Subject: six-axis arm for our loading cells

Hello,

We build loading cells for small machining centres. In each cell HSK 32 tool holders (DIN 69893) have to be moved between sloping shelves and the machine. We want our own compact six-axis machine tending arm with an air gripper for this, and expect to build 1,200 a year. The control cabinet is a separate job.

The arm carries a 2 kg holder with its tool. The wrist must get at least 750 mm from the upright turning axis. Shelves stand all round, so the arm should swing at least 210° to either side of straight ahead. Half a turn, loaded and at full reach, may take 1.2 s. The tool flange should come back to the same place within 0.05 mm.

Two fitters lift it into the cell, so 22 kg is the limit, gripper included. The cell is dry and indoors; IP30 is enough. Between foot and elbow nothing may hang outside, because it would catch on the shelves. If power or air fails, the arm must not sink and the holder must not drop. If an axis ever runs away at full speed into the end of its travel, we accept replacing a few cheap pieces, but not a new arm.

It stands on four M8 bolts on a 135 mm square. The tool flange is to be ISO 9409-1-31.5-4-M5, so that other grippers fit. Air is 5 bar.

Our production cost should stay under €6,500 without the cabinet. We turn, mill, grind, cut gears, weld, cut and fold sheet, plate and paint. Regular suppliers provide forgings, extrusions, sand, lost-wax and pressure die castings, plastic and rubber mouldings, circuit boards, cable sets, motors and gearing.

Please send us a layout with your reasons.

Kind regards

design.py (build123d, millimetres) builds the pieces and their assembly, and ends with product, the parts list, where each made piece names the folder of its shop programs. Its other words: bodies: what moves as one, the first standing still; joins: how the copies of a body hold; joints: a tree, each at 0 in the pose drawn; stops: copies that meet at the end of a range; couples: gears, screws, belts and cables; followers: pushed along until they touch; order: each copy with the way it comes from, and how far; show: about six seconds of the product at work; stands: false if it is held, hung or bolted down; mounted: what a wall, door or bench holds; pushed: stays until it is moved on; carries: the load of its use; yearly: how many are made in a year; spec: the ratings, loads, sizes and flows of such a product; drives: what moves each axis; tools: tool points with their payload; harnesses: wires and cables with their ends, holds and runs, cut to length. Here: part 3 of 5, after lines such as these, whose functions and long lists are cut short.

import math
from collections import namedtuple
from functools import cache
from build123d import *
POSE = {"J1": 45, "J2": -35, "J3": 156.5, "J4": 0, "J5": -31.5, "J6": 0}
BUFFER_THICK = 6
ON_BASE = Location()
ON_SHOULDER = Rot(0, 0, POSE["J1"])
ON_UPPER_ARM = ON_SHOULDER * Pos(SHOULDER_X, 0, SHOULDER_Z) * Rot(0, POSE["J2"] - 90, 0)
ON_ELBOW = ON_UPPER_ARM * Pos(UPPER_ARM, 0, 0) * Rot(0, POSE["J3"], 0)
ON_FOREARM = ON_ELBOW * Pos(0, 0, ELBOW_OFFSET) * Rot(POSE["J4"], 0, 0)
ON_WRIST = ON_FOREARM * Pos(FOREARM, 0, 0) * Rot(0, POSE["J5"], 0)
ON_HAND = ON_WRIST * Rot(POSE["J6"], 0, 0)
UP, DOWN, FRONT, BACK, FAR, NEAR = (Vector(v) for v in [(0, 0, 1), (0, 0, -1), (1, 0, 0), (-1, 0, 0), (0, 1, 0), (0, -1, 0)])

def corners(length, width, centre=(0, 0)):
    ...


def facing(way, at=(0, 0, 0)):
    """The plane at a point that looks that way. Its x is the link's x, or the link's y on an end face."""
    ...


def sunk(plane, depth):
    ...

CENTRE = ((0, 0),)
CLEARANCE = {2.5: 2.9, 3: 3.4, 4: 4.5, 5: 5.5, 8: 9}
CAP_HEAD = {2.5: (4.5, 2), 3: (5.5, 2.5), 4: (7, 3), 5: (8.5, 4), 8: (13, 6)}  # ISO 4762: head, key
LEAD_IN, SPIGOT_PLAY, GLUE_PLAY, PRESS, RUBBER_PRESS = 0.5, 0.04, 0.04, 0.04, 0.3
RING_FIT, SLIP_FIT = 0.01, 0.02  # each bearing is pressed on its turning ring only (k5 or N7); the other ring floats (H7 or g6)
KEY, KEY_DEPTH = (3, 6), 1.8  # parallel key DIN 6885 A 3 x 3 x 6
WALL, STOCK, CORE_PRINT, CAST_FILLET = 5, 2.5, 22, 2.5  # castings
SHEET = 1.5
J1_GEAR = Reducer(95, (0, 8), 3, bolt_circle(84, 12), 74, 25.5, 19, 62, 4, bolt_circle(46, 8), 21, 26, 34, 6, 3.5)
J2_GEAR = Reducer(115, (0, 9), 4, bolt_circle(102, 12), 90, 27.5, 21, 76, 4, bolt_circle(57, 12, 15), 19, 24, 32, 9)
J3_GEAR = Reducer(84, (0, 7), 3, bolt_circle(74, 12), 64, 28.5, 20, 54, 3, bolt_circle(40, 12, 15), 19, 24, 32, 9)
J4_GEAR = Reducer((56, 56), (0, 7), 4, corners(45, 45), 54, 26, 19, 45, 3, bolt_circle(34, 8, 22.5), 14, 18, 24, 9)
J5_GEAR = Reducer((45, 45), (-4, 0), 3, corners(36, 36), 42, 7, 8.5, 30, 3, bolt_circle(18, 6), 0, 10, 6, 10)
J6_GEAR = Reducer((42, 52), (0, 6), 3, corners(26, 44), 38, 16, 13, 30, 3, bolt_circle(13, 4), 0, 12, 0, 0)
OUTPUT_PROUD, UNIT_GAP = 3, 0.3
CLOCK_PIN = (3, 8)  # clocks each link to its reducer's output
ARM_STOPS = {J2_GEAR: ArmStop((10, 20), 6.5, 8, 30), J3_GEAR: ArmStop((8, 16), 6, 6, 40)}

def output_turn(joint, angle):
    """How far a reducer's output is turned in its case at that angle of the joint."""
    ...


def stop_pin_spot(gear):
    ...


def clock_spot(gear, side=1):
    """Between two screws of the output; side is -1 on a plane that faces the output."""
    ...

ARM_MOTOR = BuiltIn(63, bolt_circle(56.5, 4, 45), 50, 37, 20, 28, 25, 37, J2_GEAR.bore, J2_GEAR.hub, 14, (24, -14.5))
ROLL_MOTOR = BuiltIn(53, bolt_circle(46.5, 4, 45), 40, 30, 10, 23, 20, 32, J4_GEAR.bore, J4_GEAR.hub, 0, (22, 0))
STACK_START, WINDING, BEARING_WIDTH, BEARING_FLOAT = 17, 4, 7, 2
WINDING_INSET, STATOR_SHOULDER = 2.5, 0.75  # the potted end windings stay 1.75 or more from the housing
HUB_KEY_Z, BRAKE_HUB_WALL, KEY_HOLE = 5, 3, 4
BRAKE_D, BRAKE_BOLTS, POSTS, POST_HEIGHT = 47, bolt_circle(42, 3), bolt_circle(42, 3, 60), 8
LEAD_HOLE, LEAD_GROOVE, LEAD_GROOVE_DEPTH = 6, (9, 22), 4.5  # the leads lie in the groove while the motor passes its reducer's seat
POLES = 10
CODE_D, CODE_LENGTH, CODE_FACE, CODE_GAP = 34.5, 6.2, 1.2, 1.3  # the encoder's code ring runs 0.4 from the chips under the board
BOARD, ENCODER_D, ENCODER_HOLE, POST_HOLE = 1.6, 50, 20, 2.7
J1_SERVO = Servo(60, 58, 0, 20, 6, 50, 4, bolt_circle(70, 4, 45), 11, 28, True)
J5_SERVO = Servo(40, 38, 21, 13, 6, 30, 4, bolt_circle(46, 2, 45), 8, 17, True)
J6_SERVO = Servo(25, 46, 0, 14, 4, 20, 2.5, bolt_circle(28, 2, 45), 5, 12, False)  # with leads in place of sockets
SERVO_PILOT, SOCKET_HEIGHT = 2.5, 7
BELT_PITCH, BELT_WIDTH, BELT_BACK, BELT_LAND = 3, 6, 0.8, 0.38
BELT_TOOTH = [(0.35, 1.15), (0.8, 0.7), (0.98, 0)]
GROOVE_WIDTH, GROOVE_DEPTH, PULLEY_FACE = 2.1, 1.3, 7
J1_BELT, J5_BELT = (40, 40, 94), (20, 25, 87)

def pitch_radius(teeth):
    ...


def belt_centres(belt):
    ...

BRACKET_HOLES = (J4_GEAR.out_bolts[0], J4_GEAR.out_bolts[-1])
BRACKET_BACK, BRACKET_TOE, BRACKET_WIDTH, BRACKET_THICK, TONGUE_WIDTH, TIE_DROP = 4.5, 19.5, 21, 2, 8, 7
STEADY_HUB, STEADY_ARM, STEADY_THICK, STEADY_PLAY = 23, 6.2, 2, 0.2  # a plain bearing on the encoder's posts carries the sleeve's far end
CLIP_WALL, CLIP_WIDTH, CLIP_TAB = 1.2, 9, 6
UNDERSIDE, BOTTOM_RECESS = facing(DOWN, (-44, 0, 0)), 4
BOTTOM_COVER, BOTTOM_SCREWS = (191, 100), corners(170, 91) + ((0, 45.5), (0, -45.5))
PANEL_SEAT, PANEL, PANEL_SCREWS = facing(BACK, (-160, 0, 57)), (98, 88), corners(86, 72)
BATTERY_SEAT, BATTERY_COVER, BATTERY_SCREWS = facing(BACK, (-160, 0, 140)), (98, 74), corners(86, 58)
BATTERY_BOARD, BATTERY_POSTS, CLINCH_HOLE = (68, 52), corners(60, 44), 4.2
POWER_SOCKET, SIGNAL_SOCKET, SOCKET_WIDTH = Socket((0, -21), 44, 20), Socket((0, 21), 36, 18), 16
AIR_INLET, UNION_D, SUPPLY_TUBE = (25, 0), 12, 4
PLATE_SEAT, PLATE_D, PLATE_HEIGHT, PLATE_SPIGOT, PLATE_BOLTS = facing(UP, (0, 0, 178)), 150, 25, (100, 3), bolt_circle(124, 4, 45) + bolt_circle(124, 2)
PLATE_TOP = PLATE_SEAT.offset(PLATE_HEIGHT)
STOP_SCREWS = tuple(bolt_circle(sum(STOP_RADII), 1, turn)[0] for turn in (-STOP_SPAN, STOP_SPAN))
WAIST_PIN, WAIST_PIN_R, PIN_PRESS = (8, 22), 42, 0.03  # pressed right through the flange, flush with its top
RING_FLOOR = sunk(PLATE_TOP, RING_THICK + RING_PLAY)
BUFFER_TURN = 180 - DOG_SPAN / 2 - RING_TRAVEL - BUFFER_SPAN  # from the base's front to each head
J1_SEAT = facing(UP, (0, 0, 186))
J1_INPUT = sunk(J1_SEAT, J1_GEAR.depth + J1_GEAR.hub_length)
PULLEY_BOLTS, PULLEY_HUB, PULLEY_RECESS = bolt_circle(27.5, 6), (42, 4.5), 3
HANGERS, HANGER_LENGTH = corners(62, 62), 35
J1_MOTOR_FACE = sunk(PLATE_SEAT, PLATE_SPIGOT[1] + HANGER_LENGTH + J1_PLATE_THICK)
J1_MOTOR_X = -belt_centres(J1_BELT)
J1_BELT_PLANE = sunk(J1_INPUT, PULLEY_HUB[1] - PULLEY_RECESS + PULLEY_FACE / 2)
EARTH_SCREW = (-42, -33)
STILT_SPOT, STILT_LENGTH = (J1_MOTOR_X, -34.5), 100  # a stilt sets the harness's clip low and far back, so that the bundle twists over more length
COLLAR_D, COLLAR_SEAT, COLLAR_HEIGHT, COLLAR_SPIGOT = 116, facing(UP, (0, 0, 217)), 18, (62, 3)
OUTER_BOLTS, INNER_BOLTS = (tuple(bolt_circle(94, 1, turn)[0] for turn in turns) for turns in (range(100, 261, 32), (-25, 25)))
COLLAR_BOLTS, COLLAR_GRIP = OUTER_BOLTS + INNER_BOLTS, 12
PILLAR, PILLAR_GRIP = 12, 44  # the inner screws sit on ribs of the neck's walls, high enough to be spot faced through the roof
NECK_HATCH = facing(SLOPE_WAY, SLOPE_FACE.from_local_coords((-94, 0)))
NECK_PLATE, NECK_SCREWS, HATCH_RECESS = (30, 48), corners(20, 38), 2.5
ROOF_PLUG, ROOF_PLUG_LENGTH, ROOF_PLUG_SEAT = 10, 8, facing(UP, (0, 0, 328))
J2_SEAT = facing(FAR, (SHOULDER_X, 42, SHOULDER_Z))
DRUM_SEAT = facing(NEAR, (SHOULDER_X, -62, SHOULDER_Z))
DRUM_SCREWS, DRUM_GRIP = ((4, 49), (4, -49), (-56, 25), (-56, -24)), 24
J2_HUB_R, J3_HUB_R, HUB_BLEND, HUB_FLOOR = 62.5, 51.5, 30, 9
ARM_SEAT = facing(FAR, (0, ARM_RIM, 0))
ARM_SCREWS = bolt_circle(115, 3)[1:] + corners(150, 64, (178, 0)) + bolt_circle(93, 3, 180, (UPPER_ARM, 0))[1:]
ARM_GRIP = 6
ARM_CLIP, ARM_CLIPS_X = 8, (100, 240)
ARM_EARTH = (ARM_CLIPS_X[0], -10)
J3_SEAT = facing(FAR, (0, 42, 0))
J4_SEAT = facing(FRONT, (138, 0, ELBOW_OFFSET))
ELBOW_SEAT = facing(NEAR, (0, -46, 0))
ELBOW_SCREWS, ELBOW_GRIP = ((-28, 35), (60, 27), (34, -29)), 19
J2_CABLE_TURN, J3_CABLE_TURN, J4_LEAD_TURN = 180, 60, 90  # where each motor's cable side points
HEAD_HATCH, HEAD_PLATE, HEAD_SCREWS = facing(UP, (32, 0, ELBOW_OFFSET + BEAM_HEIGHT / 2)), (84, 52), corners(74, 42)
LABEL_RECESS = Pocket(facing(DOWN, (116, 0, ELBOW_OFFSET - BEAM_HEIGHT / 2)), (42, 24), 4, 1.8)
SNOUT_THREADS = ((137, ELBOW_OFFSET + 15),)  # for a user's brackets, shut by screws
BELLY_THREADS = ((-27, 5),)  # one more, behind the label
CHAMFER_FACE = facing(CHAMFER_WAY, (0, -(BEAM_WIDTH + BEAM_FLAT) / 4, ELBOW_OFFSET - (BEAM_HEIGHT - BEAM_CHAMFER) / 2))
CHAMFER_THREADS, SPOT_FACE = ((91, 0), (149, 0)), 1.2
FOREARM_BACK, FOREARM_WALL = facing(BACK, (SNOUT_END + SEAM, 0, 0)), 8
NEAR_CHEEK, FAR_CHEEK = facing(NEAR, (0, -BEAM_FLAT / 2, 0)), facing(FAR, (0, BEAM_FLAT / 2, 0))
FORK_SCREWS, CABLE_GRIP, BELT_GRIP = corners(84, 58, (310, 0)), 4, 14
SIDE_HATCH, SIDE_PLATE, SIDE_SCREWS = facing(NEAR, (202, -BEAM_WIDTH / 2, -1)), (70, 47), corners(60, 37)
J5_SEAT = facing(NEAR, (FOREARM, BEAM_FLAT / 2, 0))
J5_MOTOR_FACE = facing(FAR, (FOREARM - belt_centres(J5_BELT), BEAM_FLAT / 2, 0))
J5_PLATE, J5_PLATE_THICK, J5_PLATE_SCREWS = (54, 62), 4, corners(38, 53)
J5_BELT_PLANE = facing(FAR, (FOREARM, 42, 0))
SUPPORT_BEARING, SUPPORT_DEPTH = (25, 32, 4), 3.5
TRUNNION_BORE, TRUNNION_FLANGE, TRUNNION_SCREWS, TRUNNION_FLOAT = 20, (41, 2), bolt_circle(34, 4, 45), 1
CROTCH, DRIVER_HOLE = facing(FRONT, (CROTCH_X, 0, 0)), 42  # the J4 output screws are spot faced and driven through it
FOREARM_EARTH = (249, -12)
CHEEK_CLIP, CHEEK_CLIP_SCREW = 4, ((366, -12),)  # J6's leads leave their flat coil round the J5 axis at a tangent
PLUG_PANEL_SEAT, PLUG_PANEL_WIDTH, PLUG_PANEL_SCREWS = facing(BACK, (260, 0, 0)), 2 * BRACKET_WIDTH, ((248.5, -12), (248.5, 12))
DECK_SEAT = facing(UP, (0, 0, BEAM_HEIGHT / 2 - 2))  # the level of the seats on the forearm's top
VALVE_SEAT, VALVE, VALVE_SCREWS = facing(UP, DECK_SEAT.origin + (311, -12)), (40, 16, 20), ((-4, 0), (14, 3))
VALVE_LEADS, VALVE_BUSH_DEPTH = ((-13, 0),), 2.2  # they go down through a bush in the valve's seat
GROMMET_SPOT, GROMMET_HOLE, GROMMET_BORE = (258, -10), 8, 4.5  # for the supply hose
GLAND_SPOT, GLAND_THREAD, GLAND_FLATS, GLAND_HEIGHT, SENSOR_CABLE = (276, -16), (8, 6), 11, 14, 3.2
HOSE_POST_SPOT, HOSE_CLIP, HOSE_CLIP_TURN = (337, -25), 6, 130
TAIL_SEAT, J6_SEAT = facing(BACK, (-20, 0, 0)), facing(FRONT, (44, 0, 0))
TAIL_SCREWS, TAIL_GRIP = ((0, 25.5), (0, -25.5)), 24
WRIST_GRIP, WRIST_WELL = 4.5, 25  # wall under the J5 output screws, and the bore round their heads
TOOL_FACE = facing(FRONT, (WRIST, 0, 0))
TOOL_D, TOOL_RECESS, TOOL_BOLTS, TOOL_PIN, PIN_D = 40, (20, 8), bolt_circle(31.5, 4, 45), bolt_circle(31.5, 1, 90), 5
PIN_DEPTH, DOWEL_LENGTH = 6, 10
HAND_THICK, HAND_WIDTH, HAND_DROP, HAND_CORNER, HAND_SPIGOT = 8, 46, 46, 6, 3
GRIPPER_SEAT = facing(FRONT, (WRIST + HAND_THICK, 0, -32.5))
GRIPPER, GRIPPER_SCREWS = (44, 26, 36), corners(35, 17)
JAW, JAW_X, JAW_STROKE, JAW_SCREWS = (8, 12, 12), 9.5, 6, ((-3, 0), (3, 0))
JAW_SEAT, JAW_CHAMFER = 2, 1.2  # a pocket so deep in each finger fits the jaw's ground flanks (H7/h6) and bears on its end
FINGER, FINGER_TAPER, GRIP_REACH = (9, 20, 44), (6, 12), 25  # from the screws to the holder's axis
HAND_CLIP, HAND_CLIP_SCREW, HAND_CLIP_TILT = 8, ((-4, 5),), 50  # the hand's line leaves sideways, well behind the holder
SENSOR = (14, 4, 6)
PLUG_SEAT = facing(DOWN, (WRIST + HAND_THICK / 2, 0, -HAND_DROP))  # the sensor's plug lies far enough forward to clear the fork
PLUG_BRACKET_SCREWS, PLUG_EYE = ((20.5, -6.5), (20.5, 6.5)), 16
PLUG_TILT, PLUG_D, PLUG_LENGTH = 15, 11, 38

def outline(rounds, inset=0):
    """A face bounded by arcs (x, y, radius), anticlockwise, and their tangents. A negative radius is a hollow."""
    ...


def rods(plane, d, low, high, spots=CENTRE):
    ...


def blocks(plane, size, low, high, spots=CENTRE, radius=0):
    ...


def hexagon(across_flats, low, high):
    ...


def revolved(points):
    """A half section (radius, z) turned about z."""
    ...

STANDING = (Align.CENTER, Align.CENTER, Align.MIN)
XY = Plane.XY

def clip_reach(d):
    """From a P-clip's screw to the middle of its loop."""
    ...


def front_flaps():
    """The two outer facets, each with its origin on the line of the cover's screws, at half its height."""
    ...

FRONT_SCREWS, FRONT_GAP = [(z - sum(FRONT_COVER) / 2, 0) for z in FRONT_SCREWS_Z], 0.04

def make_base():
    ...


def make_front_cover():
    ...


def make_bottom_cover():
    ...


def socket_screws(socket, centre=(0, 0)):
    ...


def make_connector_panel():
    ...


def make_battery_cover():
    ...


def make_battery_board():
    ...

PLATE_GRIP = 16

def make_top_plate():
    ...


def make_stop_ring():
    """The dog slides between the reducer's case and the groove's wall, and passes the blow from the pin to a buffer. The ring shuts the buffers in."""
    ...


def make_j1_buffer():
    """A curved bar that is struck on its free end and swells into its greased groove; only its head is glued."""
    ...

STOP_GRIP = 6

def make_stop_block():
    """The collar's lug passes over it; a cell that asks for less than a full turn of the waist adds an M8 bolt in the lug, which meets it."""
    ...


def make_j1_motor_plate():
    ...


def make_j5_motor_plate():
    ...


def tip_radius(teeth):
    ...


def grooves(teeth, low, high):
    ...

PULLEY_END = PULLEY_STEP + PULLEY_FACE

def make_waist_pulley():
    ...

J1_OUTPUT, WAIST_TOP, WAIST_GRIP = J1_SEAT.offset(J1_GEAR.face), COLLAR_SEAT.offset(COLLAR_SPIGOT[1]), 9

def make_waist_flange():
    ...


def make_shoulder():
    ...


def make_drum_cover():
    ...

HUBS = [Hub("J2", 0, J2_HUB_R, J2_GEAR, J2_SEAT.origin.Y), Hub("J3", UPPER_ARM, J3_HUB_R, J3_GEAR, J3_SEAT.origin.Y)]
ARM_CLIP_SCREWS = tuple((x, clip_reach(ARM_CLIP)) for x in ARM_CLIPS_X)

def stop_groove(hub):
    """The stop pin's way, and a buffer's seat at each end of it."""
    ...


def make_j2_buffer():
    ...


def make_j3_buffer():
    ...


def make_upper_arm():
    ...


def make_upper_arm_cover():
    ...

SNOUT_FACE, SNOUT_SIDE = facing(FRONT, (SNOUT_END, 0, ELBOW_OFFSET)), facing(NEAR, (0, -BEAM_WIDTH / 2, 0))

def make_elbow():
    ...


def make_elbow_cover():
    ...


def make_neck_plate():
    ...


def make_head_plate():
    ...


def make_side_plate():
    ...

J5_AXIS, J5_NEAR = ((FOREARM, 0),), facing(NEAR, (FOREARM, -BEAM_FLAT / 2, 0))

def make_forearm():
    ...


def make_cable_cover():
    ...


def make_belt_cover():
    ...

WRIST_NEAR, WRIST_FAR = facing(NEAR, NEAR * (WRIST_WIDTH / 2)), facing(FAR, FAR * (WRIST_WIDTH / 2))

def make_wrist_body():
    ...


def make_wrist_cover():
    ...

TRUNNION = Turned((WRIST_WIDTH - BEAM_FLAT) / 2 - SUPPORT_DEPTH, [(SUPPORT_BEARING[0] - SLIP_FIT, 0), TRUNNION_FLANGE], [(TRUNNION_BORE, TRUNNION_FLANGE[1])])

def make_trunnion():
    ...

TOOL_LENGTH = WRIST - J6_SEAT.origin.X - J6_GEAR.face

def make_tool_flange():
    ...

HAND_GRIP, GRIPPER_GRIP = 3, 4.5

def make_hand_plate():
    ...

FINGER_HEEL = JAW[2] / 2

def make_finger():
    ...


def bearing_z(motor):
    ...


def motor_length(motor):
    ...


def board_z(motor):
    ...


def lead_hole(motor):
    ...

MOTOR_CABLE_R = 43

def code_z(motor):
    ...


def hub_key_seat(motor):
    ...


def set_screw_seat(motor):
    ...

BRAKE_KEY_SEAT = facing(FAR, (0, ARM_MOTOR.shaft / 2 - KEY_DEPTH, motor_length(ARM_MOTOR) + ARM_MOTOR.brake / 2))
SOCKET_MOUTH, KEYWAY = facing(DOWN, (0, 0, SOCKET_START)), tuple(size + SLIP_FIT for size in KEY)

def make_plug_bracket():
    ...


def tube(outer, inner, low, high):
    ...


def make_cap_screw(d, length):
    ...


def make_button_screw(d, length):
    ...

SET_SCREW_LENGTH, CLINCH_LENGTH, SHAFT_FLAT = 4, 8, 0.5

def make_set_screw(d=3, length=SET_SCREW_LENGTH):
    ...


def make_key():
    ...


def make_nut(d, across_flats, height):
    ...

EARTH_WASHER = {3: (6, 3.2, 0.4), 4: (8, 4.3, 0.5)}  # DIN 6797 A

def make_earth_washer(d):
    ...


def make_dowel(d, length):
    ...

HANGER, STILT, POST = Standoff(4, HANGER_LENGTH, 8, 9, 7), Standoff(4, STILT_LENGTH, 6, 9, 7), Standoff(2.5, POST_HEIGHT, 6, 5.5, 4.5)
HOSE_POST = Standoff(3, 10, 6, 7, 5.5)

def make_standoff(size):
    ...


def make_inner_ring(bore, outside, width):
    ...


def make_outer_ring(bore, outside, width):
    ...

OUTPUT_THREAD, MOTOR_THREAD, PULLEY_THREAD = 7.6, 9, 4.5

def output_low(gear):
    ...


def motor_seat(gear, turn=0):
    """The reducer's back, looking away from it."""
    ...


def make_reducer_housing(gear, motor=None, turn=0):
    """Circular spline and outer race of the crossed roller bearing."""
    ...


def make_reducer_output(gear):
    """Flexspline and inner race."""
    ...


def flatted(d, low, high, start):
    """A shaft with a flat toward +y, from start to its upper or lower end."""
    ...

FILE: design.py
def make_wave_generator(gear, motor=None, turn=0):
    back, end = -gear.depth, -gear.depth - gear.hub_length
    with BuildPart() as shaft:
        if gear.bore:
            add([tube(gear.shaft, gear.bore, end, gear.face - LEAD_IN), tube(gear.hub - SLIP_FIT, gear.bore, end, back - UNIT_GAP)])
        elif gear.hub:
            add([rods(XY, gear.shaft, back, output_low(gear) - UNIT_GAP), flatted(gear.hub, end, back, back - 1)])
        else:
            add(rods(XY, gear.shaft, back + SERVO_PILOT + 1, output_low(gear) - UNIT_GAP))
            add(Pos(0, 0, back) * flatted(J6_SERVO.shaft + GLUE_PLAY, 0, J6_SERVO.shaft_length + UNIT_GAP, SERVO_PILOT + 1), mode=Mode.SUBTRACT)
        if motor:
            add(motor_seat(gear, turn).location * hub_key_seat(motor).location * make_key(), mode=Mode.SUBTRACT)
        if gear is J1_GEAR:
            add(rods(XY.offset(end), 3, 0, PULLEY_THREAD, PULLEY_BOLTS), mode=Mode.SUBTRACT)
    return shaft.part


def make_stator(motor):
    low, high, bore, rim = STACK_START, STACK_START + motor.stack, motor.air_gap / 2, (motor.stator - GLUE_PLAY) / 2
    with BuildPart() as stator:
        add([tube(2 * rim, 2 * bore, low, high), tube(motor.stator - 2 * WINDING_INSET, 2 * bore + 1, low - WINDING, high + WINDING)])
        for z in (low - WINDING, high + WINDING):
            with Locations((0, 0, z)), PolarLocations(bore + 2, 12, 15):
                Box(8, 1, 1.5 * WINDING, mode=Mode.SUBTRACT)  # between the coils
    return stator.part


def make_rotor(motor):
    with BuildPart() as rotor:
        add(tube(motor.air_gap - 1, motor.rotor_bore, STACK_START - 1, STACK_START + motor.stack + 1))
        with Locations((0, 0, STACK_START)), PolarLocations(motor.air_gap / 2, POLES):
            Box(4, 0.6, 3 * motor.stack, mode=Mode.SUBTRACT)  # between the magnets
    return rotor.part


def brake_disc(play):
    hub = ARM_MOTOR.shaft / 2 + BRAKE_HUB_WALL + play
    return [(hub, 0), (hub, 3 - play), (18 + play, 3 - play), (18 + play, 5 + play), (hub, 5 + play), (hub, ARM_MOTOR.brake)]


BRAKE_WAY = FRONT.rotate(Axis.Z, -80)
BRAKE_SOCKET = facing(BRAKE_WAY, BRAKE_WAY * (BRAKE_D / 2 + SOCKET_HEIGHT - 0.5) + UP * (ARM_MOTOR.brake - 4))


def make_brake():
    back = XY.offset(ARM_MOTOR.brake)
    with BuildPart() as brake:
        add([revolved([(BRAKE_D / 2, 0), *brake_disc(0.2), (BRAKE_D / 2, ARM_MOTOR.brake)]), header(BRAKE_SOCKET, "brake")])
        add([rods(back, 2.7, -ARM_MOTOR.brake, 0, BRAKE_BOLTS), rods(back, POST.d, -POST.stud - 1, 0, POSTS)], mode=Mode.SUBTRACT)
    return brake.part


def make_brake_disc():
    bore = ARM_MOTOR.shaft / 2
    with BuildPart() as disc:
        add(revolved([(bore, 0), *brake_disc(0), (bore, ARM_MOTOR.brake)]))
        add(blocks(XY, (KEYWAY[0], KEY[0]), 0, ARM_MOTOR.brake, [(0, bore)]), mode=Mode.SUBTRACT)
    return disc.part


def code_screw_seat(motor):
    return facing(FAR, (0, CODE_D / 2, code_z(motor) - (CODE_LENGTH + CODE_FACE) / 2))


def make_encoder_magnet(motor):
    """A steel hub with two magnetic tracks on its face; it stops on the shaft's end."""
    top = code_z(motor)
    with BuildPart() as ring:
        add(tube(CODE_D, motor.bore + 1, top - CODE_LENGTH, top))
        add([rods(XY, motor.shaft, top - CODE_LENGTH, top - CODE_FACE), rods(code_screw_seat(motor), 3, -CODE_D / 2, 0)], mode=Mode.SUBTRACT)
    return ring.part


def servo_socket(servo, part):
    """The mouth of the socket on a servo's stator, brake or encoder."""
    z = {"stator": 8, "brake": -servo.brake / 2, "encoder": -servo.brake - servo.encoder / 2}[part] - servo.stator
    return facing(BACK, (-servo.frame / 2 - SOCKET_HEIGHT, 0, z))


# All three latch. The Micro-Fit is rated 600 V and 5 A.
Housing = namedtuple("Housing", "name size")
HOUSINGS = {"stator": Housing("Micro-Fit 2x2", (6.9, 6.9)), "brake": Housing("JST PA 2", (6, 5.3)), "encoder": Housing("JST GH 12", (16.3, 4.2))}

def header(mouth, part):
    """A shrouded socket for that part's crimp housing."""
    length, width = HOUSINGS[part].size
    with BuildPart() as shroud:
        add(blocks(mouth, (length + 2, width + 2), -SOCKET_HEIGHT, 0))
        add(blocks(mouth, (length + 0.4, width + 0.4), 0.8 - SOCKET_HEIGHT, 0), mode=Mode.SUBTRACT)
    return shroud.part


def servo_length(servo, low, high):
    """A length of a servo's square case, fluted for the key that turns its screws."""
    with BuildPart() as case:
        add(blocks(XY, (servo.frame, servo.frame), low, high, radius=servo.frame / 12))
        add(rods(XY, CAP_HEAD[servo.screw][0] + servo.frame / 8, low, min(high, -servo.ear), servo.bolts), mode=Mode.SUBTRACT)
    return case.solids().sort_by(SortBy.VOLUME)[-1]


def make_servo_stator(servo):
    with BuildPart() as case:
        add([servo_length(servo, -servo.stator, 0), rods(XY, servo.pilot, 0, SERVO_PILOT)])
        if servo.sockets:
            add(header(servo_socket(servo, "stator"), "stator"))
        add(rods(XY, CLEARANCE[servo.screw], -servo.ear, 0, servo.bolts), mode=Mode.SUBTRACT)
        add(rods(XY, servo.shaft + 0.1, -servo.stator / 2, SERVO_PILOT), mode=Mode.SUBTRACT)
        add(rods(XY, servo.frame / 2 + 2 * UNIT_GAP, 6 - servo.stator - UNIT_GAP, UNIT_GAP - 8), mode=Mode.SUBTRACT)
    return case.part


def make_servo_rotor(servo):
    with BuildPart() as rotor:
        add([flatted(servo.shaft, -8, servo.shaft_length, SERVO_PILOT + 1), rods(XY, servo.frame / 2, 6 - servo.stator, -8)])
    return rotor.part


def make_servo_brake(servo):
    with BuildPart() as brake:
        add([servo_length(servo, -servo.stator - servo.brake, -servo.stator), header(servo_socket(servo, "brake"), "brake")])
    return brake.part


def make_servo_encoder(servo):
    top = -servo.stator - servo.brake
    with BuildPart() as cap:
        add(servo_length(servo, top - servo.encoder, top))
        if servo.sockets:
            add(header(servo_socket(servo, "encoder"), "encoder"))
    return cap.part


def make_pulley(teeth, bore):
    half, tip = PULLEY_FACE / 2, 2 * tip_radius(teeth)
    with BuildPart() as pulley:
        add(tube(tip, bore, -half, half))
        add(grooves(teeth, -half, half), mode=Mode.SUBTRACT)
        add([tube(tip + 4, bore, half, half + 1), tube(tip + 4, bore, -half - 1, -half)])
        add(rods(facing(FAR), 3, 0, tip), mode=Mode.SUBTRACT)
    return pulley.part


def make_belt(belt):
    """The reducer's pulley is at the origin, the motor's toward -x."""
    r1, r2, centres = pitch_radius(belt[0]), pitch_radius(belt[1]), belt_centres(belt)
    wrap = math.pi / 2 + math.asin((r1 - r2) / centres)
    run = centres * math.sin(wrap)

    def point(s, out):
        """So far along the upper half of the pitch line, and so far outside it."""
        if s < r1 * wrap:
            return Vector(r1 + out, 0).rotate(Axis.Z, math.degrees(s / r1))
        if s < r1 * wrap + run:
            return Vector(r1 + out, s - r1 * wrap).rotate(Axis.Z, math.degrees(wrap))
        return Vector(-centres, 0) + Vector(r2 + out, 0).rotate(Axis.Z, math.degrees(wrap + (s - r1 * wrap - run) / r2))

    tooth = [(-u, depth) for u, depth in BELT_TOOTH[::-1]] + BELT_TOOTH
    stations = [(k * BELT_PITCH + u, depth) for k in range(belt[2]) for u, depth in tooth]
    upper = [point(s, -BELT_LAND - depth) for s, depth in stations if 0 < s < belt[2] * BELT_PITCH / 2]
    with BuildPart() as loop:
        with BuildSketch():
            add(outline([(0, 0, r1 + BELT_BACK), (-centres, 0, r2 + BELT_BACK)]))
            Polygon(*upper, *[(p.X, -p.Y) for p in upper[::-1]], align=None, mode=Mode.SUBTRACT)
        extrude(amount=BELT_WIDTH / 2, both=True)
    return loop.part


SOCKET_FLANGE, SOCKET_DEPTH, UNION_DEPTH, UNION_NUT = 5, 14, 16, 4


def make_panel_socket(socket):
    with BuildPart() as body:
        add([blocks(XY, (socket.length + 20, SOCKET_WIDTH + 6), 0, SOCKET_FLANGE, radius=3), blocks(XY, (socket.length, SOCKET_WIDTH), -SOCKET_DEPTH, 16, radius=2)])
        add(blocks(XY, (socket.length - 3, SOCKET_WIDTH - 3), SOCKET_FLANGE, 16, radius=1), mode=Mode.SUBTRACT)
        add(blocks(XY, (1.5 * socket.poles + 1.4, 7.4), -SOCKET_DEPTH, 6.2 - SOCKET_DEPTH), mode=Mode.SUBTRACT)
        add(rods(XY, 3, 0, SOCKET_FLANGE, socket_screws(socket)), mode=Mode.SUBTRACT)
        with Locations((0, 0, SOCKET_FLANGE)), GridLocations(3, 5, socket.poles // 2, 2):
            Box(1, 1, 8, align=STANDING)
    return body.part


def make_air_union():
    with BuildPart() as union:
        add([hexagon(14, 0, 5), rods(XY, UNION_D, -10, 0), rods(XY, 9, -UNION_DEPTH, 11)])
        add([rods(XY, SUPPLY_TUBE + 0.1, 0, 11), rods(XY, AIR_TUBE + 0.1, -UNION_DEPTH, 0)], mode=Mode.SUBTRACT)
    return union.part


def make_p_clip(d, screw=3):
    loop = facing(FRONT, (0, -clip_reach(d), d / 2 + CLIP_WALL))
    with BuildPart() as clip:
        add(blocks(XY, (CLIP_WIDTH, clip_reach(d) + 4), 0, 2 * CLIP_WALL, [(0, 2 - clip_reach(d) / 2)]))
        add(rods(loop, d + 2 * CLIP_WALL - 0.1, -CLIP_WIDTH / 2, CLIP_WIDTH / 2))
        add([rods(loop, d, -CLIP_WIDTH, CLIP_WIDTH), rods(XY, CLEARANCE[screw], 0, 2 * CLIP_WALL)], mode=Mode.SUBTRACT)
    return clip.part


def make_grommet():
    r, bore, wall = GROMMET_HOLE / 2, GROMMET_BORE / 2, WALL + 0.5
    return revolved([(bore, -wall - 2), (r - 0.5, -wall - 2), (r + 0.8, -wall), (r, -wall), (r, 0), (r + 2, 0), (r + 2, 2), (r + 1, 3), (bore + 1, 3), (bore, 2)])


def make_cable_gland():
    """Body and dome nut, with the seal closed on the cable."""
    (d, length), dome = GLAND_THREAD, GLAND_FLATS / 2 - 0.2
    with BuildPart() as gland:
        add(rods(XY, 2 * dome, 0, GLAND_HEIGHT))
        fillet(gland.edges().sort_by(Axis.Z)[-1], 3)
        add([rods(XY, d, -length, 0), hexagon(GLAND_FLATS, 0, 4), hexagon(GLAND_FLATS, 5.5, 10.5)])
        Hole(SENSOR_CABLE / 2)
    return gland.part


def make_blanking_plug():
    r = (DRIVER_HOLE + RUBBER_PRESS) / 2
    return revolved([(0, 0), (r - 2, 0), (r - 2, -6), (r - 0.6, -6), (r, -4.5), (r, 0), (r + 1.3, 0), (r + 1.3, 1), (r + 0.8, 1.5), (0, 1.5)])


def make_trunnion_bush():
    """It lines the bore and both of its rims."""
    r, low, top = (TRUNNION_BORE + PRESS) / 2, TRUNNION.start - 0.5, TRUNNION_FLANGE[1]
    return revolved([(r - 1, low + 0.5), (r - 0.5, low), (r, low + 0.5), (r, top), (r + 2, top), (r + 2, top + 1), (r + 0.5, top + 1), (r - 1, top - 0.5)])


def make_lead_bush():
    r, bore = (LEAD_HOLE + RUBBER_PRESS) / 2, LEAD_HOLE / 2 - 1
    return revolved([(bore, -3.4), (r - 0.4, -3.4), (r, -2.6), (r, 0), (r + 1, 0), (r + 1, 1), (bore + 0.5, 1), (bore, 0.5)])


FITTING_D, FITTING_LENGTH, AIR_TUBE = 7.5, 8, 3  # the thin hose bears the twist of J1 and J4, and passes 50 litres a minute
VALVE_ELBOW = Vector(-12, 2, VALVE[2] + 9)
VALVE_INLET = facing(BACK, VALVE_ELBOW + BACK * (FITTING_LENGTH + 4))
OUTLET_ELBOWS = [Vector(x, VALVE[1] / 2 + 6, z) for x, z in ((-1, 6.5), (-10, 15.5))]  # on the far side
VALVE_OUTLETS = [facing(FRONT, elbow + FRONT * (FITTING_LENGTH + 4)) for elbow in OUTLET_ELBOWS]  # open, shut: the second has air while the coil is off


def fitting(mouth):
    """A push-in fitting for the air hose."""
    return mouth.location * tube(FITTING_D, AIR_TUBE + 0.1, -FITTING_LENGTH - 3, 0)


def make_valve():
    with BuildPart() as valve:
        add(blocks(XY, VALVE[:2], 0, VALVE[2], radius=1.5))
        add([fitting(mouth) for mouth in (VALVE_INLET, *VALVE_OUTLETS)])
        add(rods(XY, FITTING_D + 1, VALVE[2], VALVE_ELBOW.Z + FITTING_D / 2 + 0.5, [(VALVE_ELBOW.X, VALVE_ELBOW.Y)]))
        add([rods(facing(FAR, elbow), FITTING_D + 1, VALVE[1] / 2 - elbow.Y, FITTING_D / 2 + 0.5) for elbow in OUTLET_ELBOWS])
        add(rods(XY, CLEARANCE[3], 0, VALVE[2], VALVE_SCREWS), mode=Mode.SUBTRACT)
    return valve.part


GRIPPER_PORTS = [facing(FAR, (16, GRIPPER[1] / 2 + 3.5, z)) for z in (6, 17)]
GRIPPER_THREAD, SENSOR_SEAT = 9, Pos(-GRIPPER[0] / 2, 0, 16)
GUIDE_SEAM, GUIDE_SCREWS = 26, corners(38, 20)  # the jaws' guide is screwed to the cylinder


def jaw_guide(length, play):
    """The T that a jaw runs on, under the gripper's face."""
    with BuildPart() as tee:
        add([blocks(XY, (length, 8 + play), -3, 0), blocks(XY, (length, 14 + play), -7 - play / 2, play / 2 - 3)])
    return tee.part


def make_jaw_sensor(width=SENSOR[1]):
    return blocks(XY, (SENSOR[2], width), -SENSOR[0] / 2, SENSOR[0] / 2)


def make_gripper_body():
    with BuildPart() as body:
        add(blocks(XY, GRIPPER[:2], 0, GRIPPER[2], radius=2))
        add(blocks(XY, GRIPPER[:2], GUIDE_SEAM, GUIDE_SEAM + 0.5), mode=Mode.SUBTRACT)
        add(blocks(XY, (GRIPPER[0] - 1, GRIPPER[1] - 1), GUIDE_SEAM, GUIDE_SEAM + 0.5, radius=1.5))
        add(rods(XY, 4, GRIPPER[2] - 0.5, GRIPPER[2], GUIDE_SCREWS), mode=Mode.SUBTRACT)
        socket = hexagon(1.5, GRIPPER[2] - 2, GRIPPER[2])
        with Locations(*GUIDE_SCREWS):
            add(socket, mode=Mode.SUBTRACT)
        add([fitting(mouth) for mouth in GRIPPER_PORTS])
        add(Pos(0, 0, GRIPPER[2]) * jaw_guide(2 * (JAW_X + JAW_STROKE) + JAW[0], 0.08), mode=Mode.SUBTRACT)
        add([rods(XY, 3, 0, GRIPPER_THREAD, GRIPPER_SCREWS), SENSOR_SEAT * make_jaw_sensor(SENSOR[1] - PRESS)], mode=Mode.SUBTRACT)
    return body.part


JAW_FACE = Plane((JAW[0] / 2, 0, FINGER_HEEL), x_dir=FAR, z_dir=FRONT)


def make_gripper_jaw():
    with BuildPart() as jaw:
        add([jaw_guide(JAW[0], 0), blocks(XY, (JAW[0], 8), 0, UNIT_GAP), blocks(XY, JAW[:2], UNIT_GAP, JAW[2])])
        chamfer(jaw.edges().group_by(Axis.Z)[-1].filter_by(Axis.X), JAW_CHAMFER)
        add(rods(JAW_FACE, 3, -JAW[0], 0, JAW_SCREWS), mode=Mode.SUBTRACT)
    return jaw.part


SOCKET_OUTLET = facing(FRONT, (PLUG_D / 2, 0, PLUG_LENGTH - PLUG_D / 2))


def make_m8_connector(male):
    """One half of the sensor's plug pair; they meet on z = 0."""
    r = PLUG_D / 2
    nose = [(0, -6), (4, -6), (4, 0)] if male else [(0, 7), (4, 7), (4, 0)]
    return revolved([*nose, (r + 0.5, 0), (r + 0.5, 8), (r - 1, 8), (r - 1, 10), (r, 10), (r, 26), (r - 1, 27), (r - 1, 29), (r, 30), (r, 35), (2.5, PLUG_LENGTH), (0, PLUG_LENGTH)])


# ================================================================ where things sit
FLIP = Rot(180, 0, 0)


def seats(frame, plane, spots=CENTRE, lift=0):
    return [frame * plane.location * Pos(x, y, lift) for x, y in spots]


def seat(frame, plane, lift=0, turn=0):
    return frame * plane.location * Pos(0, 0, lift) * Rot(0, 0, turn)


def buffer_seats(hub):
    """The two ends of a stop groove take the same buffer, one of them turned over."""
    groove, span = stop_groove(hub), ARM_STOPS[hub.gear].span
    floor, (first, last) = sunk(groove.plane, groove.depth), groove.ends
    return [seat(ON_UPPER_ARM, floor, BUFFER_THICK, first + span) * FLIP, seat(ON_UPPER_ARM, floor, 0, last - span)]


GEARS = {"J1": J1_GEAR, "J2": J2_GEAR, "J3": J3_GEAR, "J4": J4_GEAR, "J5": J5_GEAR, "J6": J6_GEAR}
GEAR_AT = {"J1": seat(ON_BASE, J1_SEAT), "J2": seat(ON_SHOULDER, J2_SEAT), "J3": seat(ON_ELBOW, J3_SEAT),
           "J4": seat(ON_ELBOW, J4_SEAT), "J5": seat(ON_FOREARM, J5_SEAT), "J6": seat(ON_WRIST, J6_SEAT)}
OUTPUT_AT = {j: GEAR_AT[j] * Rot(0, 0, output_turn(j, POSE[j])) for j in GEARS}
BUILT_IN = {"J2": (ARM_MOTOR, J2_CABLE_TURN), "J3": (ARM_MOTOR, J3_CABLE_TURN), "J4": (ROLL_MOTOR, J4_LEAD_TURN)}
SERVOS = {"J1": J1_SERVO, "J5": J5_SERVO, "J6": J6_SERVO}
MOTOR_AT = {"J1": seat(Pos(J1_MOTOR_X, 0, 0), J1_MOTOR_FACE, turn=180), "J5": seat(ON_FOREARM, J5_MOTOR_FACE), "J6": GEAR_AT["J6"] * Pos(0, 0, -J6_GEAR.depth),
            **{j: seat(GEAR_AT[j], motor_seat(GEARS[j], turn)) for j, (_, turn) in BUILT_IN.items()}}
ARM_MOTORS_AT = [MOTOR_AT["J2"], MOTOR_AT["J3"]]
PULLEY_AT = {"J1 motor": seat(Pos(J1_MOTOR_X, 0, 0), J1_BELT_PLANE, turn=180), "J5 motor": seat(ON_FOREARM * Pos(-belt_centres(J5_BELT), 0, 0), J5_BELT_PLANE),
             "J5 gear": seat(ON_FOREARM, J5_BELT_PLANE) * FLIP}
WAIST_PULLEY_AT = seat(ON_BASE, J1_INPUT) * FLIP
HAND_AT, GRIPPER_AT, VALVE_AT = seat(ON_HAND, TOOL_FACE), seat(ON_HAND, GRIPPER_SEAT), seat(ON_FOREARM, VALVE_SEAT)
UNDER_J1_PLATE = seat(ON_BASE, J1_MOTOR_FACE) * FLIP
EARTH_AT = seats(ON_BASE, J1_MOTOR_FACE, [EARTH_SCREW])[0] * FLIP * Rot(0, 0, -90)
STILT_AT = seats(ON_BASE, J1_MOTOR_FACE, [STILT_SPOT])[0] * FLIP
BASE_CLIP_AT = STILT_AT * Pos(0, 0, STILT_LENGTH)
BOND_AT = {**{j: MOTOR_AT[j] * Pos(*motor.earth, motor_length(motor)) * Rot(0, 0, -50 if motor.brake else 90) for j, (motor, _) in BUILT_IN.items()},
           "arm": seats(ON_UPPER_ARM, ARM_SEAT, [ARM_EARTH])[0], "forearm": seats(ON_FOREARM, NEAR_CHEEK, [FOREARM_EARTH])[0]}  # earth screws; the wire leaves along x
KEY_AT = {**{f"{j} hub": seat(MOTOR_AT[j], hub_key_seat(motor)) for j, (motor, _) in BUILT_IN.items()}, **{f"{j} brake": seat(MOTOR_AT[j], BRAKE_KEY_SEAT) for j in ("J2", "J3")}}
STEADY_AT = {j: MOTOR_AT[j] * Pos(0, 0, board_z(motor) + BOARD) for j, (motor, _) in BUILT_IN.items()}
STOP_PIN_AT = {hub.joint: seats(GEAR_AT[hub.joint], XY, stop_pin_spot(hub.gear))[0] for hub in HUBS}
BUFFERS_AT = {hub.joint: buffer_seats(hub) for hub in HUBS}
BUSH_AT = {**{j: seat(MOTOR_AT[j], lead_hole(motor), -LEAD_GROOVE_DEPTH) for j, (motor, _) in BUILT_IN.items()}, "valve": seats(VALVE_AT, XY, VALVE_LEADS, -VALVE_BUSH_DEPTH)[0]}
BRACKET_AT = {j: MOTOR_AT[j] * Pos(MOTOR_CABLE_R, 0, motor_length(ARM_MOTOR)) * Rot(0, 0, 180) for j in ("J2", "J3")}
JAWS_AT = [GRIPPER_AT * Rot(0, 0, turn) * Pos(JAW_X, 0, GRIPPER[2]) for turn in (0, 180)]
BATTERY_AT = seat(ON_BASE, BATTERY_SEAT, SHEET) * FLIP
POWER_AT, SIGNAL_AT, AIR_AT = seats(ON_BASE, PANEL_SEAT, (POWER_SOCKET.spot, SIGNAL_SOCKET.spot, AIR_INLET), SHEET)
TRUNNION_AT = seat(ON_FOREARM, J5_NEAR)
HAND_CLIP_AT = seats(HAND_AT, XY, HAND_CLIP_SCREW, HAND_THICK)[0] * Rot(0, 0, 180 - HAND_CLIP_TILT)
ARM_CLIPS_AT = seats(ON_UPPER_ARM, ARM_SEAT, ARM_CLIP_SCREWS)
CHEEK_CLIP_AT = seats(ON_FOREARM, NEAR_CHEEK, CHEEK_CLIP_SCREW)[0]
PLUG_PANEL_AT = seat(ON_FOREARM, PLUG_PANEL_SEAT)
GROMMET_AT, GLAND_AT, HOSE_POST_AT = seats(ON_FOREARM, DECK_SEAT, (GROMMET_SPOT, GLAND_SPOT, HOSE_POST_SPOT))
HOSE_CLIP_AT = seat(HOSE_POST_AT, XY, HOSE_POST.length, HOSE_CLIP_TURN)
PLUG_BRACKET_AT = seat(ON_HAND, PLUG_SEAT, turn=180) * Pos(-PLUG_BRACKET_SCREWS[0][0], 0, 0)
PLUG_CLIP_AT = seat(PLUG_BRACKET_AT, facing(BACK, (BRACKET_BACK, 0, PLUG_EYE)), turn=PLUG_TILT)
PLUG_AT = seat(PLUG_CLIP_AT, facing(FRONT, (17, -clip_reach(PLUG_D), PLUG_D / 2 + CLIP_WALL)))

# Sets of screws: head, size, length, the body that carries them, and their seats.
# Cap screws are of class 12.9. Those of reducers, motors, pulleys and hand, and all set screws, go in with thread locker.
Screws = namedtuple("Screws", "head d length body seats")


def gear_screws(joint, length, body):
    gear = GEARS[joint]
    top = facing(DOWN, (0, 0, gear.rim[0])) if gear.rim[0] else XY.offset(gear.rim[1] - gear.well)
    return Screws("Cap", gear.screw, length, body, seats(GEAR_AT[joint], top, gear.bolts))


def output_screws(joint, length, body, grip):
    gear = GEARS[joint]
    return Screws("Cap", gear.out_screw, length, body, seats(OUTPUT_AT[joint], XY, gear.out_bolts, gear.face + grip))


def sheet_screws(body, frame, plane, spots):
    return Screws("Button", 3, 6, body, seats(frame, plane, spots, SHEET))


SCREWS = {
    "top plate": Screws("Cap", 5, 25, "base", seats(ON_BASE, PLATE_SEAT, PLATE_BOLTS, PLATE_GRIP)),
    "stop block": Screws("Cap", 5, 16, "base", seats(ON_BASE, PLATE_TOP, STOP_SCREWS, STOP_GRIP)),
    "J1 gear": gear_screws("J1", 14, "base"),
    "J2 gear": gear_screws("J2", 16, "shoulder"),
    "J3 gear": gear_screws("J3", 14, "elbow"),
    "J4 gear": gear_screws("J4", 16, "elbow"),
    "J5 gear": gear_screws("J5", 10, "forearm"),
    "J6 gear": gear_screws("J6", 12, "wrist"),
    "J1 output": output_screws("J1", 16, "shoulder", WAIST_GRIP),
    "J2 output": output_screws("J2", 16, "upper arm", HUB_FLOOR),
    "J3 output": output_screws("J3", 16, "upper arm", HUB_FLOOR),
    "J4 output": output_screws("J4", 14, "forearm", FOREARM_WALL),
    "J5 output": output_screws("J5", 10, "wrist", WRIST_GRIP),
    "J6 output": output_screws("J6", 10, "hand", TOOL_LENGTH - TOOL_RECESS[1]),
    "waist pulley": Screws("Cap", 3, 12, "J1 input", seats(WAIST_PULLEY_AT, XY, PULLEY_BOLTS, PULLEY_END)),
    **{f"{j} motor": Screws("Cap", SERVOS[j].screw, length, body, [place * FLIP for place in seats(MOTOR_AT[j], XY, SERVOS[j].bolts, -SERVOS[j].ear)])
       for j, length, body in (("J1", 10, "base"), ("J5", 10, "forearm"), ("J6", 8, "wrist"))},
    "J1 plate": Screws("Cap", 4, 10, "base", seats(UNDER_J1_PLATE, XY, HANGERS)),
    "J5 plate": Screws("Cap", 3, 10, "forearm", seats(MOTOR_AT["J5"], XY, J5_PLATE_SCREWS, J5_PLATE_THICK)),
    "earth": Screws("Button", 4, 6, "base", seats(EARTH_AT, XY, lift=EARTH_WASHER[4][2])),
    **{f"{place} bond": Screws("Button", 3, 6, body, seats(BOND_AT[place], XY, lift=EARTH_WASHER[3][2]))
       for place, body in (("J2", "shoulder"), ("J3", "elbow"), ("J4", "elbow"), ("arm", "upper arm"), ("forearm", "forearm"))},
    "collar": Screws("Cap", 5, 20, "shoulder", seats(ON_SHOULDER, COLLAR_SEAT, OUTER_BOLTS, COLLAR_GRIP)),
    "chin": Screws("Cap", 5, 55, "shoulder", seats(ON_SHOULDER, COLLAR_SEAT, INNER_BOLTS, PILLAR_GRIP)),
    **{name: screws for j, body in (("J2", "shoulder"), ("J3", "elbow"), ("J4", "elbow")) for motor in BUILT_IN[j][:1] for name, screws in (
        (f"{j} motor", Screws("Cap", 3, motor_length(motor) + MOTOR_THREAD - 1, body, seats(MOTOR_AT[j], XY, motor.bolts, motor_length(motor)))),
        (f"{j} board", Screws("Cap", POST.d, 8, body, seats(STEADY_AT[j], XY, POSTS, STEADY_THICK))))},
    **{f"{j} brake": Screws("Cap", 2.5, 20, body, seats(MOTOR_AT[j], XY, BRAKE_BOLTS, motor_length(ARM_MOTOR) + ARM_MOTOR.brake)) for j, body in (("J2", "shoulder"), ("J3", "elbow"))},
    **{f"{place} bracket": Screws("Button", 3, 6, body, seats(BRACKET_AT[place], XY, BRACKET_HOLES, BRACKET_THICK))
       for place, body in (("J2", "shoulder"), ("J3", "elbow"))},
    "bottom cover": sheet_screws("base", ON_BASE, sunk(UNDERSIDE, BOTTOM_RECESS), BOTTOM_SCREWS),
    "front cover": Screws("Button", 3, 6, "base", [place for flap in front_flaps() for place in seats(ON_BASE, flap, FRONT_SCREWS, FRONT_GAP + SHEET)]),
    "panel": sheet_screws("base", ON_BASE, PANEL_SEAT, PANEL_SCREWS),
    "power socket": sheet_screws("base", POWER_AT * FLIP, XY, socket_screws(POWER_SOCKET)),
    "signal socket": sheet_screws("base", SIGNAL_AT * FLIP, XY, socket_screws(SIGNAL_SOCKET)),
    "battery cover": sheet_screws("base", ON_BASE, BATTERY_SEAT, BATTERY_SCREWS),
    "battery board": Screws("Button", 3, 6, "base", seats(BATTERY_AT, XY, BATTERY_POSTS, CLINCH_LENGTH + BOARD)),
    "neck plate": sheet_screws("shoulder", ON_SHOULDER, sunk(NECK_HATCH, HATCH_RECESS), NECK_SCREWS),
    "head plate": sheet_screws("elbow", ON_ELBOW, sunk(HEAD_HATCH, HATCH_RECESS), HEAD_SCREWS),
    "side plate": sheet_screws("forearm", ON_FOREARM, sunk(SIDE_HATCH, SHEET), SIDE_SCREWS),
    "trunnion": Screws("Button", 3, 8, "forearm", seats(TRUNNION_AT, XY, TRUNNION_SCREWS, TRUNNION_FLANGE[1])),
    "snout side": Screws("Button", 3, 4, "elbow", seats(ON_ELBOW, SNOUT_SIDE, SNOUT_THREADS)),
    "snout chamfer": Screws("Button", 3, 4, "elbow", seats(ON_ELBOW, CHAMFER_FACE, CHAMFER_THREADS, -SPOT_FACE)),
    "snout belly": Screws("Button", 3, 4, "elbow", seats(ON_ELBOW, LABEL_RECESS.plane, BELLY_THREADS, -SPOT_FACE)),
    "drum cover": Screws("Cap", 3, 30, "shoulder", seats(ON_SHOULDER, DRUM_SEAT, DRUM_SCREWS, DRUM_GRIP)),
    "upper arm cover": Screws("Cap", 3, 12, "upper arm", seats(ON_UPPER_ARM, ARM_SEAT, ARM_SCREWS, ARM_GRIP)),
    "elbow cover": Screws("Cap", 3, 25, "elbow", seats(ON_ELBOW, ELBOW_SEAT, ELBOW_SCREWS, ELBOW_GRIP)),
    "cable cover": Screws("Cap", 3, 10, "forearm", seats(ON_FOREARM, NEAR_CHEEK, FORK_SCREWS, CABLE_GRIP)),
    "belt cover": Screws("Cap", 3, 20, "forearm", seats(ON_FOREARM, FAR_CHEEK, FORK_SCREWS, BELT_GRIP)),
    "wrist cover": Screws("Cap", 3, 30, "wrist", seats(ON_WRIST, TAIL_SEAT, TAIL_SCREWS, TAIL_GRIP)),
    "base clip": Screws("Cap", STILT.d, 10, "base", seats(BASE_CLIP_AT, XY, lift=2 * CLIP_WALL)),
    "plug panel": Screws("Button", 3, 8, "forearm", seats(ON_FOREARM, FAR_CHEEK, PLUG_PANEL_SCREWS, BRACKET_THICK)),
    "hose clip": Screws("Button", 3, 8, "forearm", seats(HOSE_CLIP_AT, XY, lift=2 * CLIP_WALL)),
    "arm clips": Screws("Button", 3, 8, "upper arm", [place * Pos(0, 0, 2 * CLIP_WALL) for place in ARM_CLIPS_AT]),
    "cheek clip": Screws("Button", 3, 8, "forearm", seats(CHEEK_CLIP_AT, XY, lift=2 * CLIP_WALL)),
    "hand clip": Screws("Button", 3, 8, "hand", seats(HAND_CLIP_AT, XY, lift=2 * CLIP_WALL)),
    "plug clip": Screws("Button", 3, 8, "hand", seats(PLUG_CLIP_AT * FLIP, XY, lift=BRACKET_THICK)),
    "plug bracket": Screws("Button", 3, 6, "hand", seats(PLUG_BRACKET_AT, XY, PLUG_BRACKET_SCREWS, BRACKET_THICK)),
    "valve": Screws("Cap", 3, 25, "forearm", seats(VALVE_AT, XY, VALVE_SCREWS, VALVE[2])),
    "hand plate": Screws("Cap", 5, 10, "hand", seats(HAND_AT, XY, TOOL_BOLTS, HAND_GRIP)),
    "gripper": Screws("Cap", 3, 12, "hand", seats(GRIPPER_AT * FLIP, XY, GRIPPER_SCREWS, GRIPPER_GRIP)),
    **{f"{side} finger": Screws("Cap", 3, 14, f"{side} jaw", seats(place, JAW_FACE, JAW_SCREWS, FINGER[0] - JAW_SEAT)) for side, place in zip(("far", "near"), JAWS_AT)},
}
SET_SCREWS_AT = {
    **{f"{j} rotor": [seat(MOTOR_AT[j], plane, (shaft - SLIP_FIT) / 2 + SET_SCREW_LENGTH - plane.origin.Y)
                      for plane, shaft in ((set_screw_seat(motor), motor.hub), (code_screw_seat(motor), motor.shaft))] for j, (motor, _) in BUILT_IN.items()},
    **{body: [seat(PULLEY_AT[pulley], facing(FAR), shaft / 2 - SHAFT_FLAT + SET_SCREW_LENGTH)]
       for body, pulley, shaft in (("J1 rotor", "J1 motor", J1_SERVO.shaft), ("J5 rotor", "J5 motor", J5_SERVO.shaft), ("J5 input", "J5 gear", J5_GEAR.hub))},
}

def screws(head, d, length):
    screw = (make_cap_screw if head == "Cap" else make_button_screw)(d, length)
    return [place * screw for group in SCREWS.values() if group[:3] == (head, d, length) for place in group.seats]


def copies(piece, places):
    return [place * piece for place in places]


if __name__ == "__main__":
    arm_bearing, roll_bearing = ((motor.shaft, motor.bearing, BEARING_WIDTH) for motor in (ARM_MOTOR, ROLL_MOTOR))
    arm_bearings_at = [place * Pos(0, 0, bearing_z(ARM_MOTOR)) for place in ARM_MOTORS_AT]
    brakes_at = [place * Pos(0, 0, motor_length(ARM_MOTOR)) for place in ARM_MOTORS_AT]
    roll_bearing_at, support_at = MOTOR_AT["J4"] * Pos(0, 0, bearing_z(ROLL_MOTOR)), seat(ON_WRIST, WRIST_NEAR, -SUPPORT_DEPTH)
    assembly = Compound(children=[
        ON_BASE * make_base(),  # Base-1
        ON_BASE * make_top_plate(),  # Top plate-1
        seat(ON_BASE, PLATE_TOP) * make_stop_block(),  # Stop block-1
        seat(ON_BASE, RING_FLOOR) * make_stop_ring(),  # Stop ring-1
        *copies(make_j1_buffer(), [seat(ON_BASE, RING_FLOOR, 0, BUFFER_TURN), seat(ON_BASE, RING_FLOOR, BUFFER_THICK, -BUFFER_TURN) * FLIP]),  # J1 buffer
        seat(ON_SHOULDER * Pos(WAIST_PIN_R, 0, 0), COLLAR_SEAT, -WAIST_PIN[1]) * make_dowel(*WAIST_PIN),  # J1 stop pin-1
        STOP_PIN_AT["J2"] * make_dowel(*ARM_STOPS[J2_GEAR].pin),  # J2 stop pin-1
        STOP_PIN_AT["J3"] * make_dowel(*ARM_STOPS[J3_GEAR].pin),  # J3 stop pin-1
        *copies(make_j2_buffer(), BUFFERS_AT["J2"]),  # J2 buffer
        *copies(make_j3_buffer(), BUFFERS_AT["J3"]),  # J3 buffer
        *copies(make_dowel(*CLOCK_PIN), [seats(OUTPUT_AT[j], XY, clock_spot(gear), gear.face - CLOCK_PIN[1] / 2)[0] for j, gear in GEARS.items()]),  # Clock pin
        seat(ON_BASE, UNDERSIDE, -BOTTOM_RECESS) * make_bottom_cover(),  # Bottom cover-1
        ON_BASE * make_front_cover(),  # Front cover-1
        seat(ON_BASE, PANEL_SEAT) * make_connector_panel(),  # Connector panel-1
        POWER_AT * make_panel_socket(POWER_SOCKET),  # Power socket-1
        SIGNAL_AT * make_panel_socket(SIGNAL_SOCKET),  # Signal socket-1
        AIR_AT * make_air_union(),  # Air union-1
        AIR_AT * Pos(0, 0, -SHEET - UNION_NUT) * make_nut(UNION_D, 14, UNION_NUT),  # Union nut-1
        seat(ON_BASE, BATTERY_SEAT) * make_battery_cover(),  # Battery cover-1
        *copies(tube(CLINCH_HOLE, 3, 0, CLINCH_LENGTH), seats(BATTERY_AT, XY, BATTERY_POSTS)),  # Clinch standoff
        BATTERY_AT * Pos(0, 0, CLINCH_LENGTH) * make_battery_board(),  # Battery board-1
        WAIST_PULLEY_AT * make_waist_pulley(),  # Waist pulley-1
        *copies(make_standoff(HANGER), seats(seat(ON_BASE, PLATE_SEAT) * FLIP, XY, HANGERS, PLATE_SPIGOT[1])),  # Hanger
        seat(ON_BASE, J1_MOTOR_FACE) * make_j1_motor_plate(),  # J1 motor plate-1
        STILT_AT * make_standoff(STILT),  # Stilt-1
        BASE_CLIP_AT * make_p_clip(ARM_CLIP, STILT.d),  # Base clip-1
        EARTH_AT * make_earth_washer(4),  # Earth lock washer-1
        *copies(make_earth_washer(3), BOND_AT.values()),  # Bond lock washer
        PULLEY_AT["J1 motor"] * make_pulley(J1_BELT[1], J1_SERVO.shaft),  # J1 motor pulley-1
        seat(ON_BASE, J1_BELT_PLANE) * make_belt(J1_BELT),  # J1 belt-1
        ON_SHOULDER * make_waist_flange(),  # Waist flange-1
        ON_SHOULDER * make_shoulder(),  # Shoulder-1
        *copies(make_set_screw(ROOF_PLUG, ROOF_PLUG_LENGTH), seats(ON_SHOULDER, ROOF_PLUG_SEAT, INNER_BOLTS)),  # Screw plug
        seat(ON_SHOULDER, DRUM_SEAT) * make_drum_cover(),  # Drum cover-1
        seat(ON_SHOULDER, NECK_HATCH, -HATCH_RECESS) * make_neck_plate(),  # Neck plate-1
        ON_UPPER_ARM * make_upper_arm(),  # Upper arm-1
        seat(ON_UPPER_ARM, ARM_SEAT) * make_upper_arm_cover(),  # Upper arm cover-1
        *copies(make_p_clip(ARM_CLIP), ARM_CLIPS_AT),  # Arm clip
        ON_ELBOW * make_elbow(),  # Elbow-1
        seat(ON_ELBOW, ELBOW_SEAT) * make_elbow_cover(),  # Elbow cover-1
        seat(ON_ELBOW, HEAD_HATCH, -HATCH_RECESS) * make_head_plate(),  # Head plate-1
        ON_FOREARM * make_forearm(),  # Forearm-1
        seat(ON_FOREARM, SIDE_HATCH, -SHEET) * make_side_plate(),  # Side plate-1
        seat(ON_FOREARM, NEAR_CHEEK) * make_cable_cover(),  # Cable cover-1
        seat(ON_FOREARM, FAR_CHEEK) * make_belt_cover(),  # Belt cover-1
        CHEEK_CLIP_AT * make_p_clip(CHEEK_CLIP),  # Cheek clip-1
        GROMMET_AT * make_grommet(),  # Grommet-1
        GLAND_AT * make_cable_gland(),  # Cable gland-1
        HOSE_POST_AT * make_standoff(HOSE_POST),  # Hose post-1
        HOSE_CLIP_AT * make_p_clip(HOSE_CLIP),  # Hose clip-1
        seat(ON_FOREARM, CROTCH) * make_blanking_plug(),  # Blanking plug-1
        VALVE_AT * make_valve(),  # Valve-1
        MOTOR_AT["J5"] * make_j5_motor_plate(),  # J5 motor plate-1
        PULLEY_AT["J5 motor"] * make_pulley(J5_BELT[1], J5_SERVO.shaft),  # J5 motor pulley-1
        PULLEY_AT["J5 gear"] * make_pulley(J5_BELT[0], J5_GEAR.hub),  # J5 gear pulley-1
        seat(ON_FOREARM, J5_BELT_PLANE) * make_belt(J5_BELT),  # J5 belt-1
        ON_WRIST * make_wrist_body(),  # Wrist body-1
        seat(ON_WRIST, TAIL_SEAT) * make_wrist_cover(),  # Wrist cover-1
        TRUNNION_AT * make_trunnion(),  # Trunnion-1
        TRUNNION_AT * make_trunnion_bush(),  # Trunnion bush-1
        support_at * make_inner_ring(*SUPPORT_BEARING),  # Support bearing inner-1
        support_at * make_outer_ring(*SUPPORT_BEARING),  # Support bearing outer-1
        HAND_AT * make_tool_flange(),  # Tool flange-1
        HAND_AT * Pos(*TOOL_PIN[0], -PIN_DEPTH) * make_dowel(PIN_D, DOWEL_LENGTH),  # Dowel-1
        HAND_AT * make_hand_plate(),  # Hand plate-1
        HAND_CLIP_AT * make_p_clip(HAND_CLIP),  # Hand clip-1
        GRIPPER_AT * make_gripper_body(),  # Gripper body-1
        *copies(make_gripper_jaw(), JAWS_AT),  # Gripper jaw
        *copies(make_finger(), [place * Pos(sunk(JAW_FACE, JAW_SEAT).origin) * Rot(90, 0, 0) for place in JAWS_AT]),  # Finger
        GRIPPER_AT * SENSOR_SEAT * make_jaw_sensor(),  # Jaw sensor-1
        PLUG_BRACKET_AT * make_plug_bracket(),  # Plug bracket-1
        PLUG_CLIP_AT * make_p_clip(PLUG_D),  # Plug clip-1
        PLUG_CLIP_AT * Pos(0, 0, 2 * CLIP_WALL) * make_nut(3, 5.5, 2.4),  # Nut-1
        PLUG_AT * make_m8_connector(False),  # Sensor socket-1
        PLUG_AT * FLIP * make_m8_connector(True),  # Sensor plug-1
        GEAR_AT["J1"] * make_reducer_housing(J1_GEAR),  # J1 reducer-1
        OUTPUT_AT["J1"] * make_reducer_output(J1_GEAR),  # J1 output-1
        GEAR_AT["J1"] * make_wave_generator(J1_GEAR),  # J1 wave generator-1
        GEAR_AT["J2"] * make_reducer_housing(J2_GEAR, *BUILT_IN["J2"]),  # J2 reducer-1
        OUTPUT_AT["J2"] * make_reducer_output(J2_GEAR),  # J2 output-1
        GEAR_AT["J2"] * make_wave_generator(J2_GEAR, *BUILT_IN["J2"]),  # J2 wave generator-1
        GEAR_AT["J3"] * make_reducer_housing(J3_GEAR, *BUILT_IN["J3"]),  # J3 reducer-1
        OUTPUT_AT["J3"] * make_reducer_output(J3_GEAR),  # J3 output-1
        GEAR_AT["J3"] * make_wave_generator(J3_GEAR, *BUILT_IN["J3"]),  # J3 wave generator-1
        GEAR_AT["J4"] * make_reducer_housing(J4_GEAR, *BUILT_IN["J4"]),  # J4 reducer-1
        OUTPUT_AT["J4"] * make_reducer_output(J4_GEAR),  # J4 output-1
        GEAR_AT["J4"] * make_wave_generator(J4_GEAR, *BUILT_IN["J4"]),  # J4 wave generator-1
        GEAR_AT["J5"] * make_reducer_housing(J5_GEAR),  # J5 reducer-1
        OUTPUT_AT["J5"] * make_reducer_output(J5_GEAR),  # J5 output-1
        GEAR_AT["J5"] * make_wave_generator(J5_GEAR),  # J5 wave generator-1
        GEAR_AT["J6"] * make_reducer_housing(J6_GEAR, J6_SERVO),  # J6 reducer-1
        OUTPUT_AT["J6"] * make_reducer_output(J6_GEAR),  # J6 output-1
        GEAR_AT["J6"] * make_wave_generator(J6_GEAR),  # J6 wave generator-1
        MOTOR_AT["J1"] * make_servo_stator(J1_SERVO),  # J1 stator-1
        MOTOR_AT["J1"] * make_servo_rotor(J1_SERVO),  # J1 rotor-1
        MOTOR_AT["J1"] * make_servo_encoder(J1_SERVO),  # J1 encoder-1
        MOTOR_AT["J5"] * make_servo_stator(J5_SERVO),  # J5 stator-1
        MOTOR_AT["J5"] * make_servo_rotor(J5_SERVO),  # J5 rotor-1
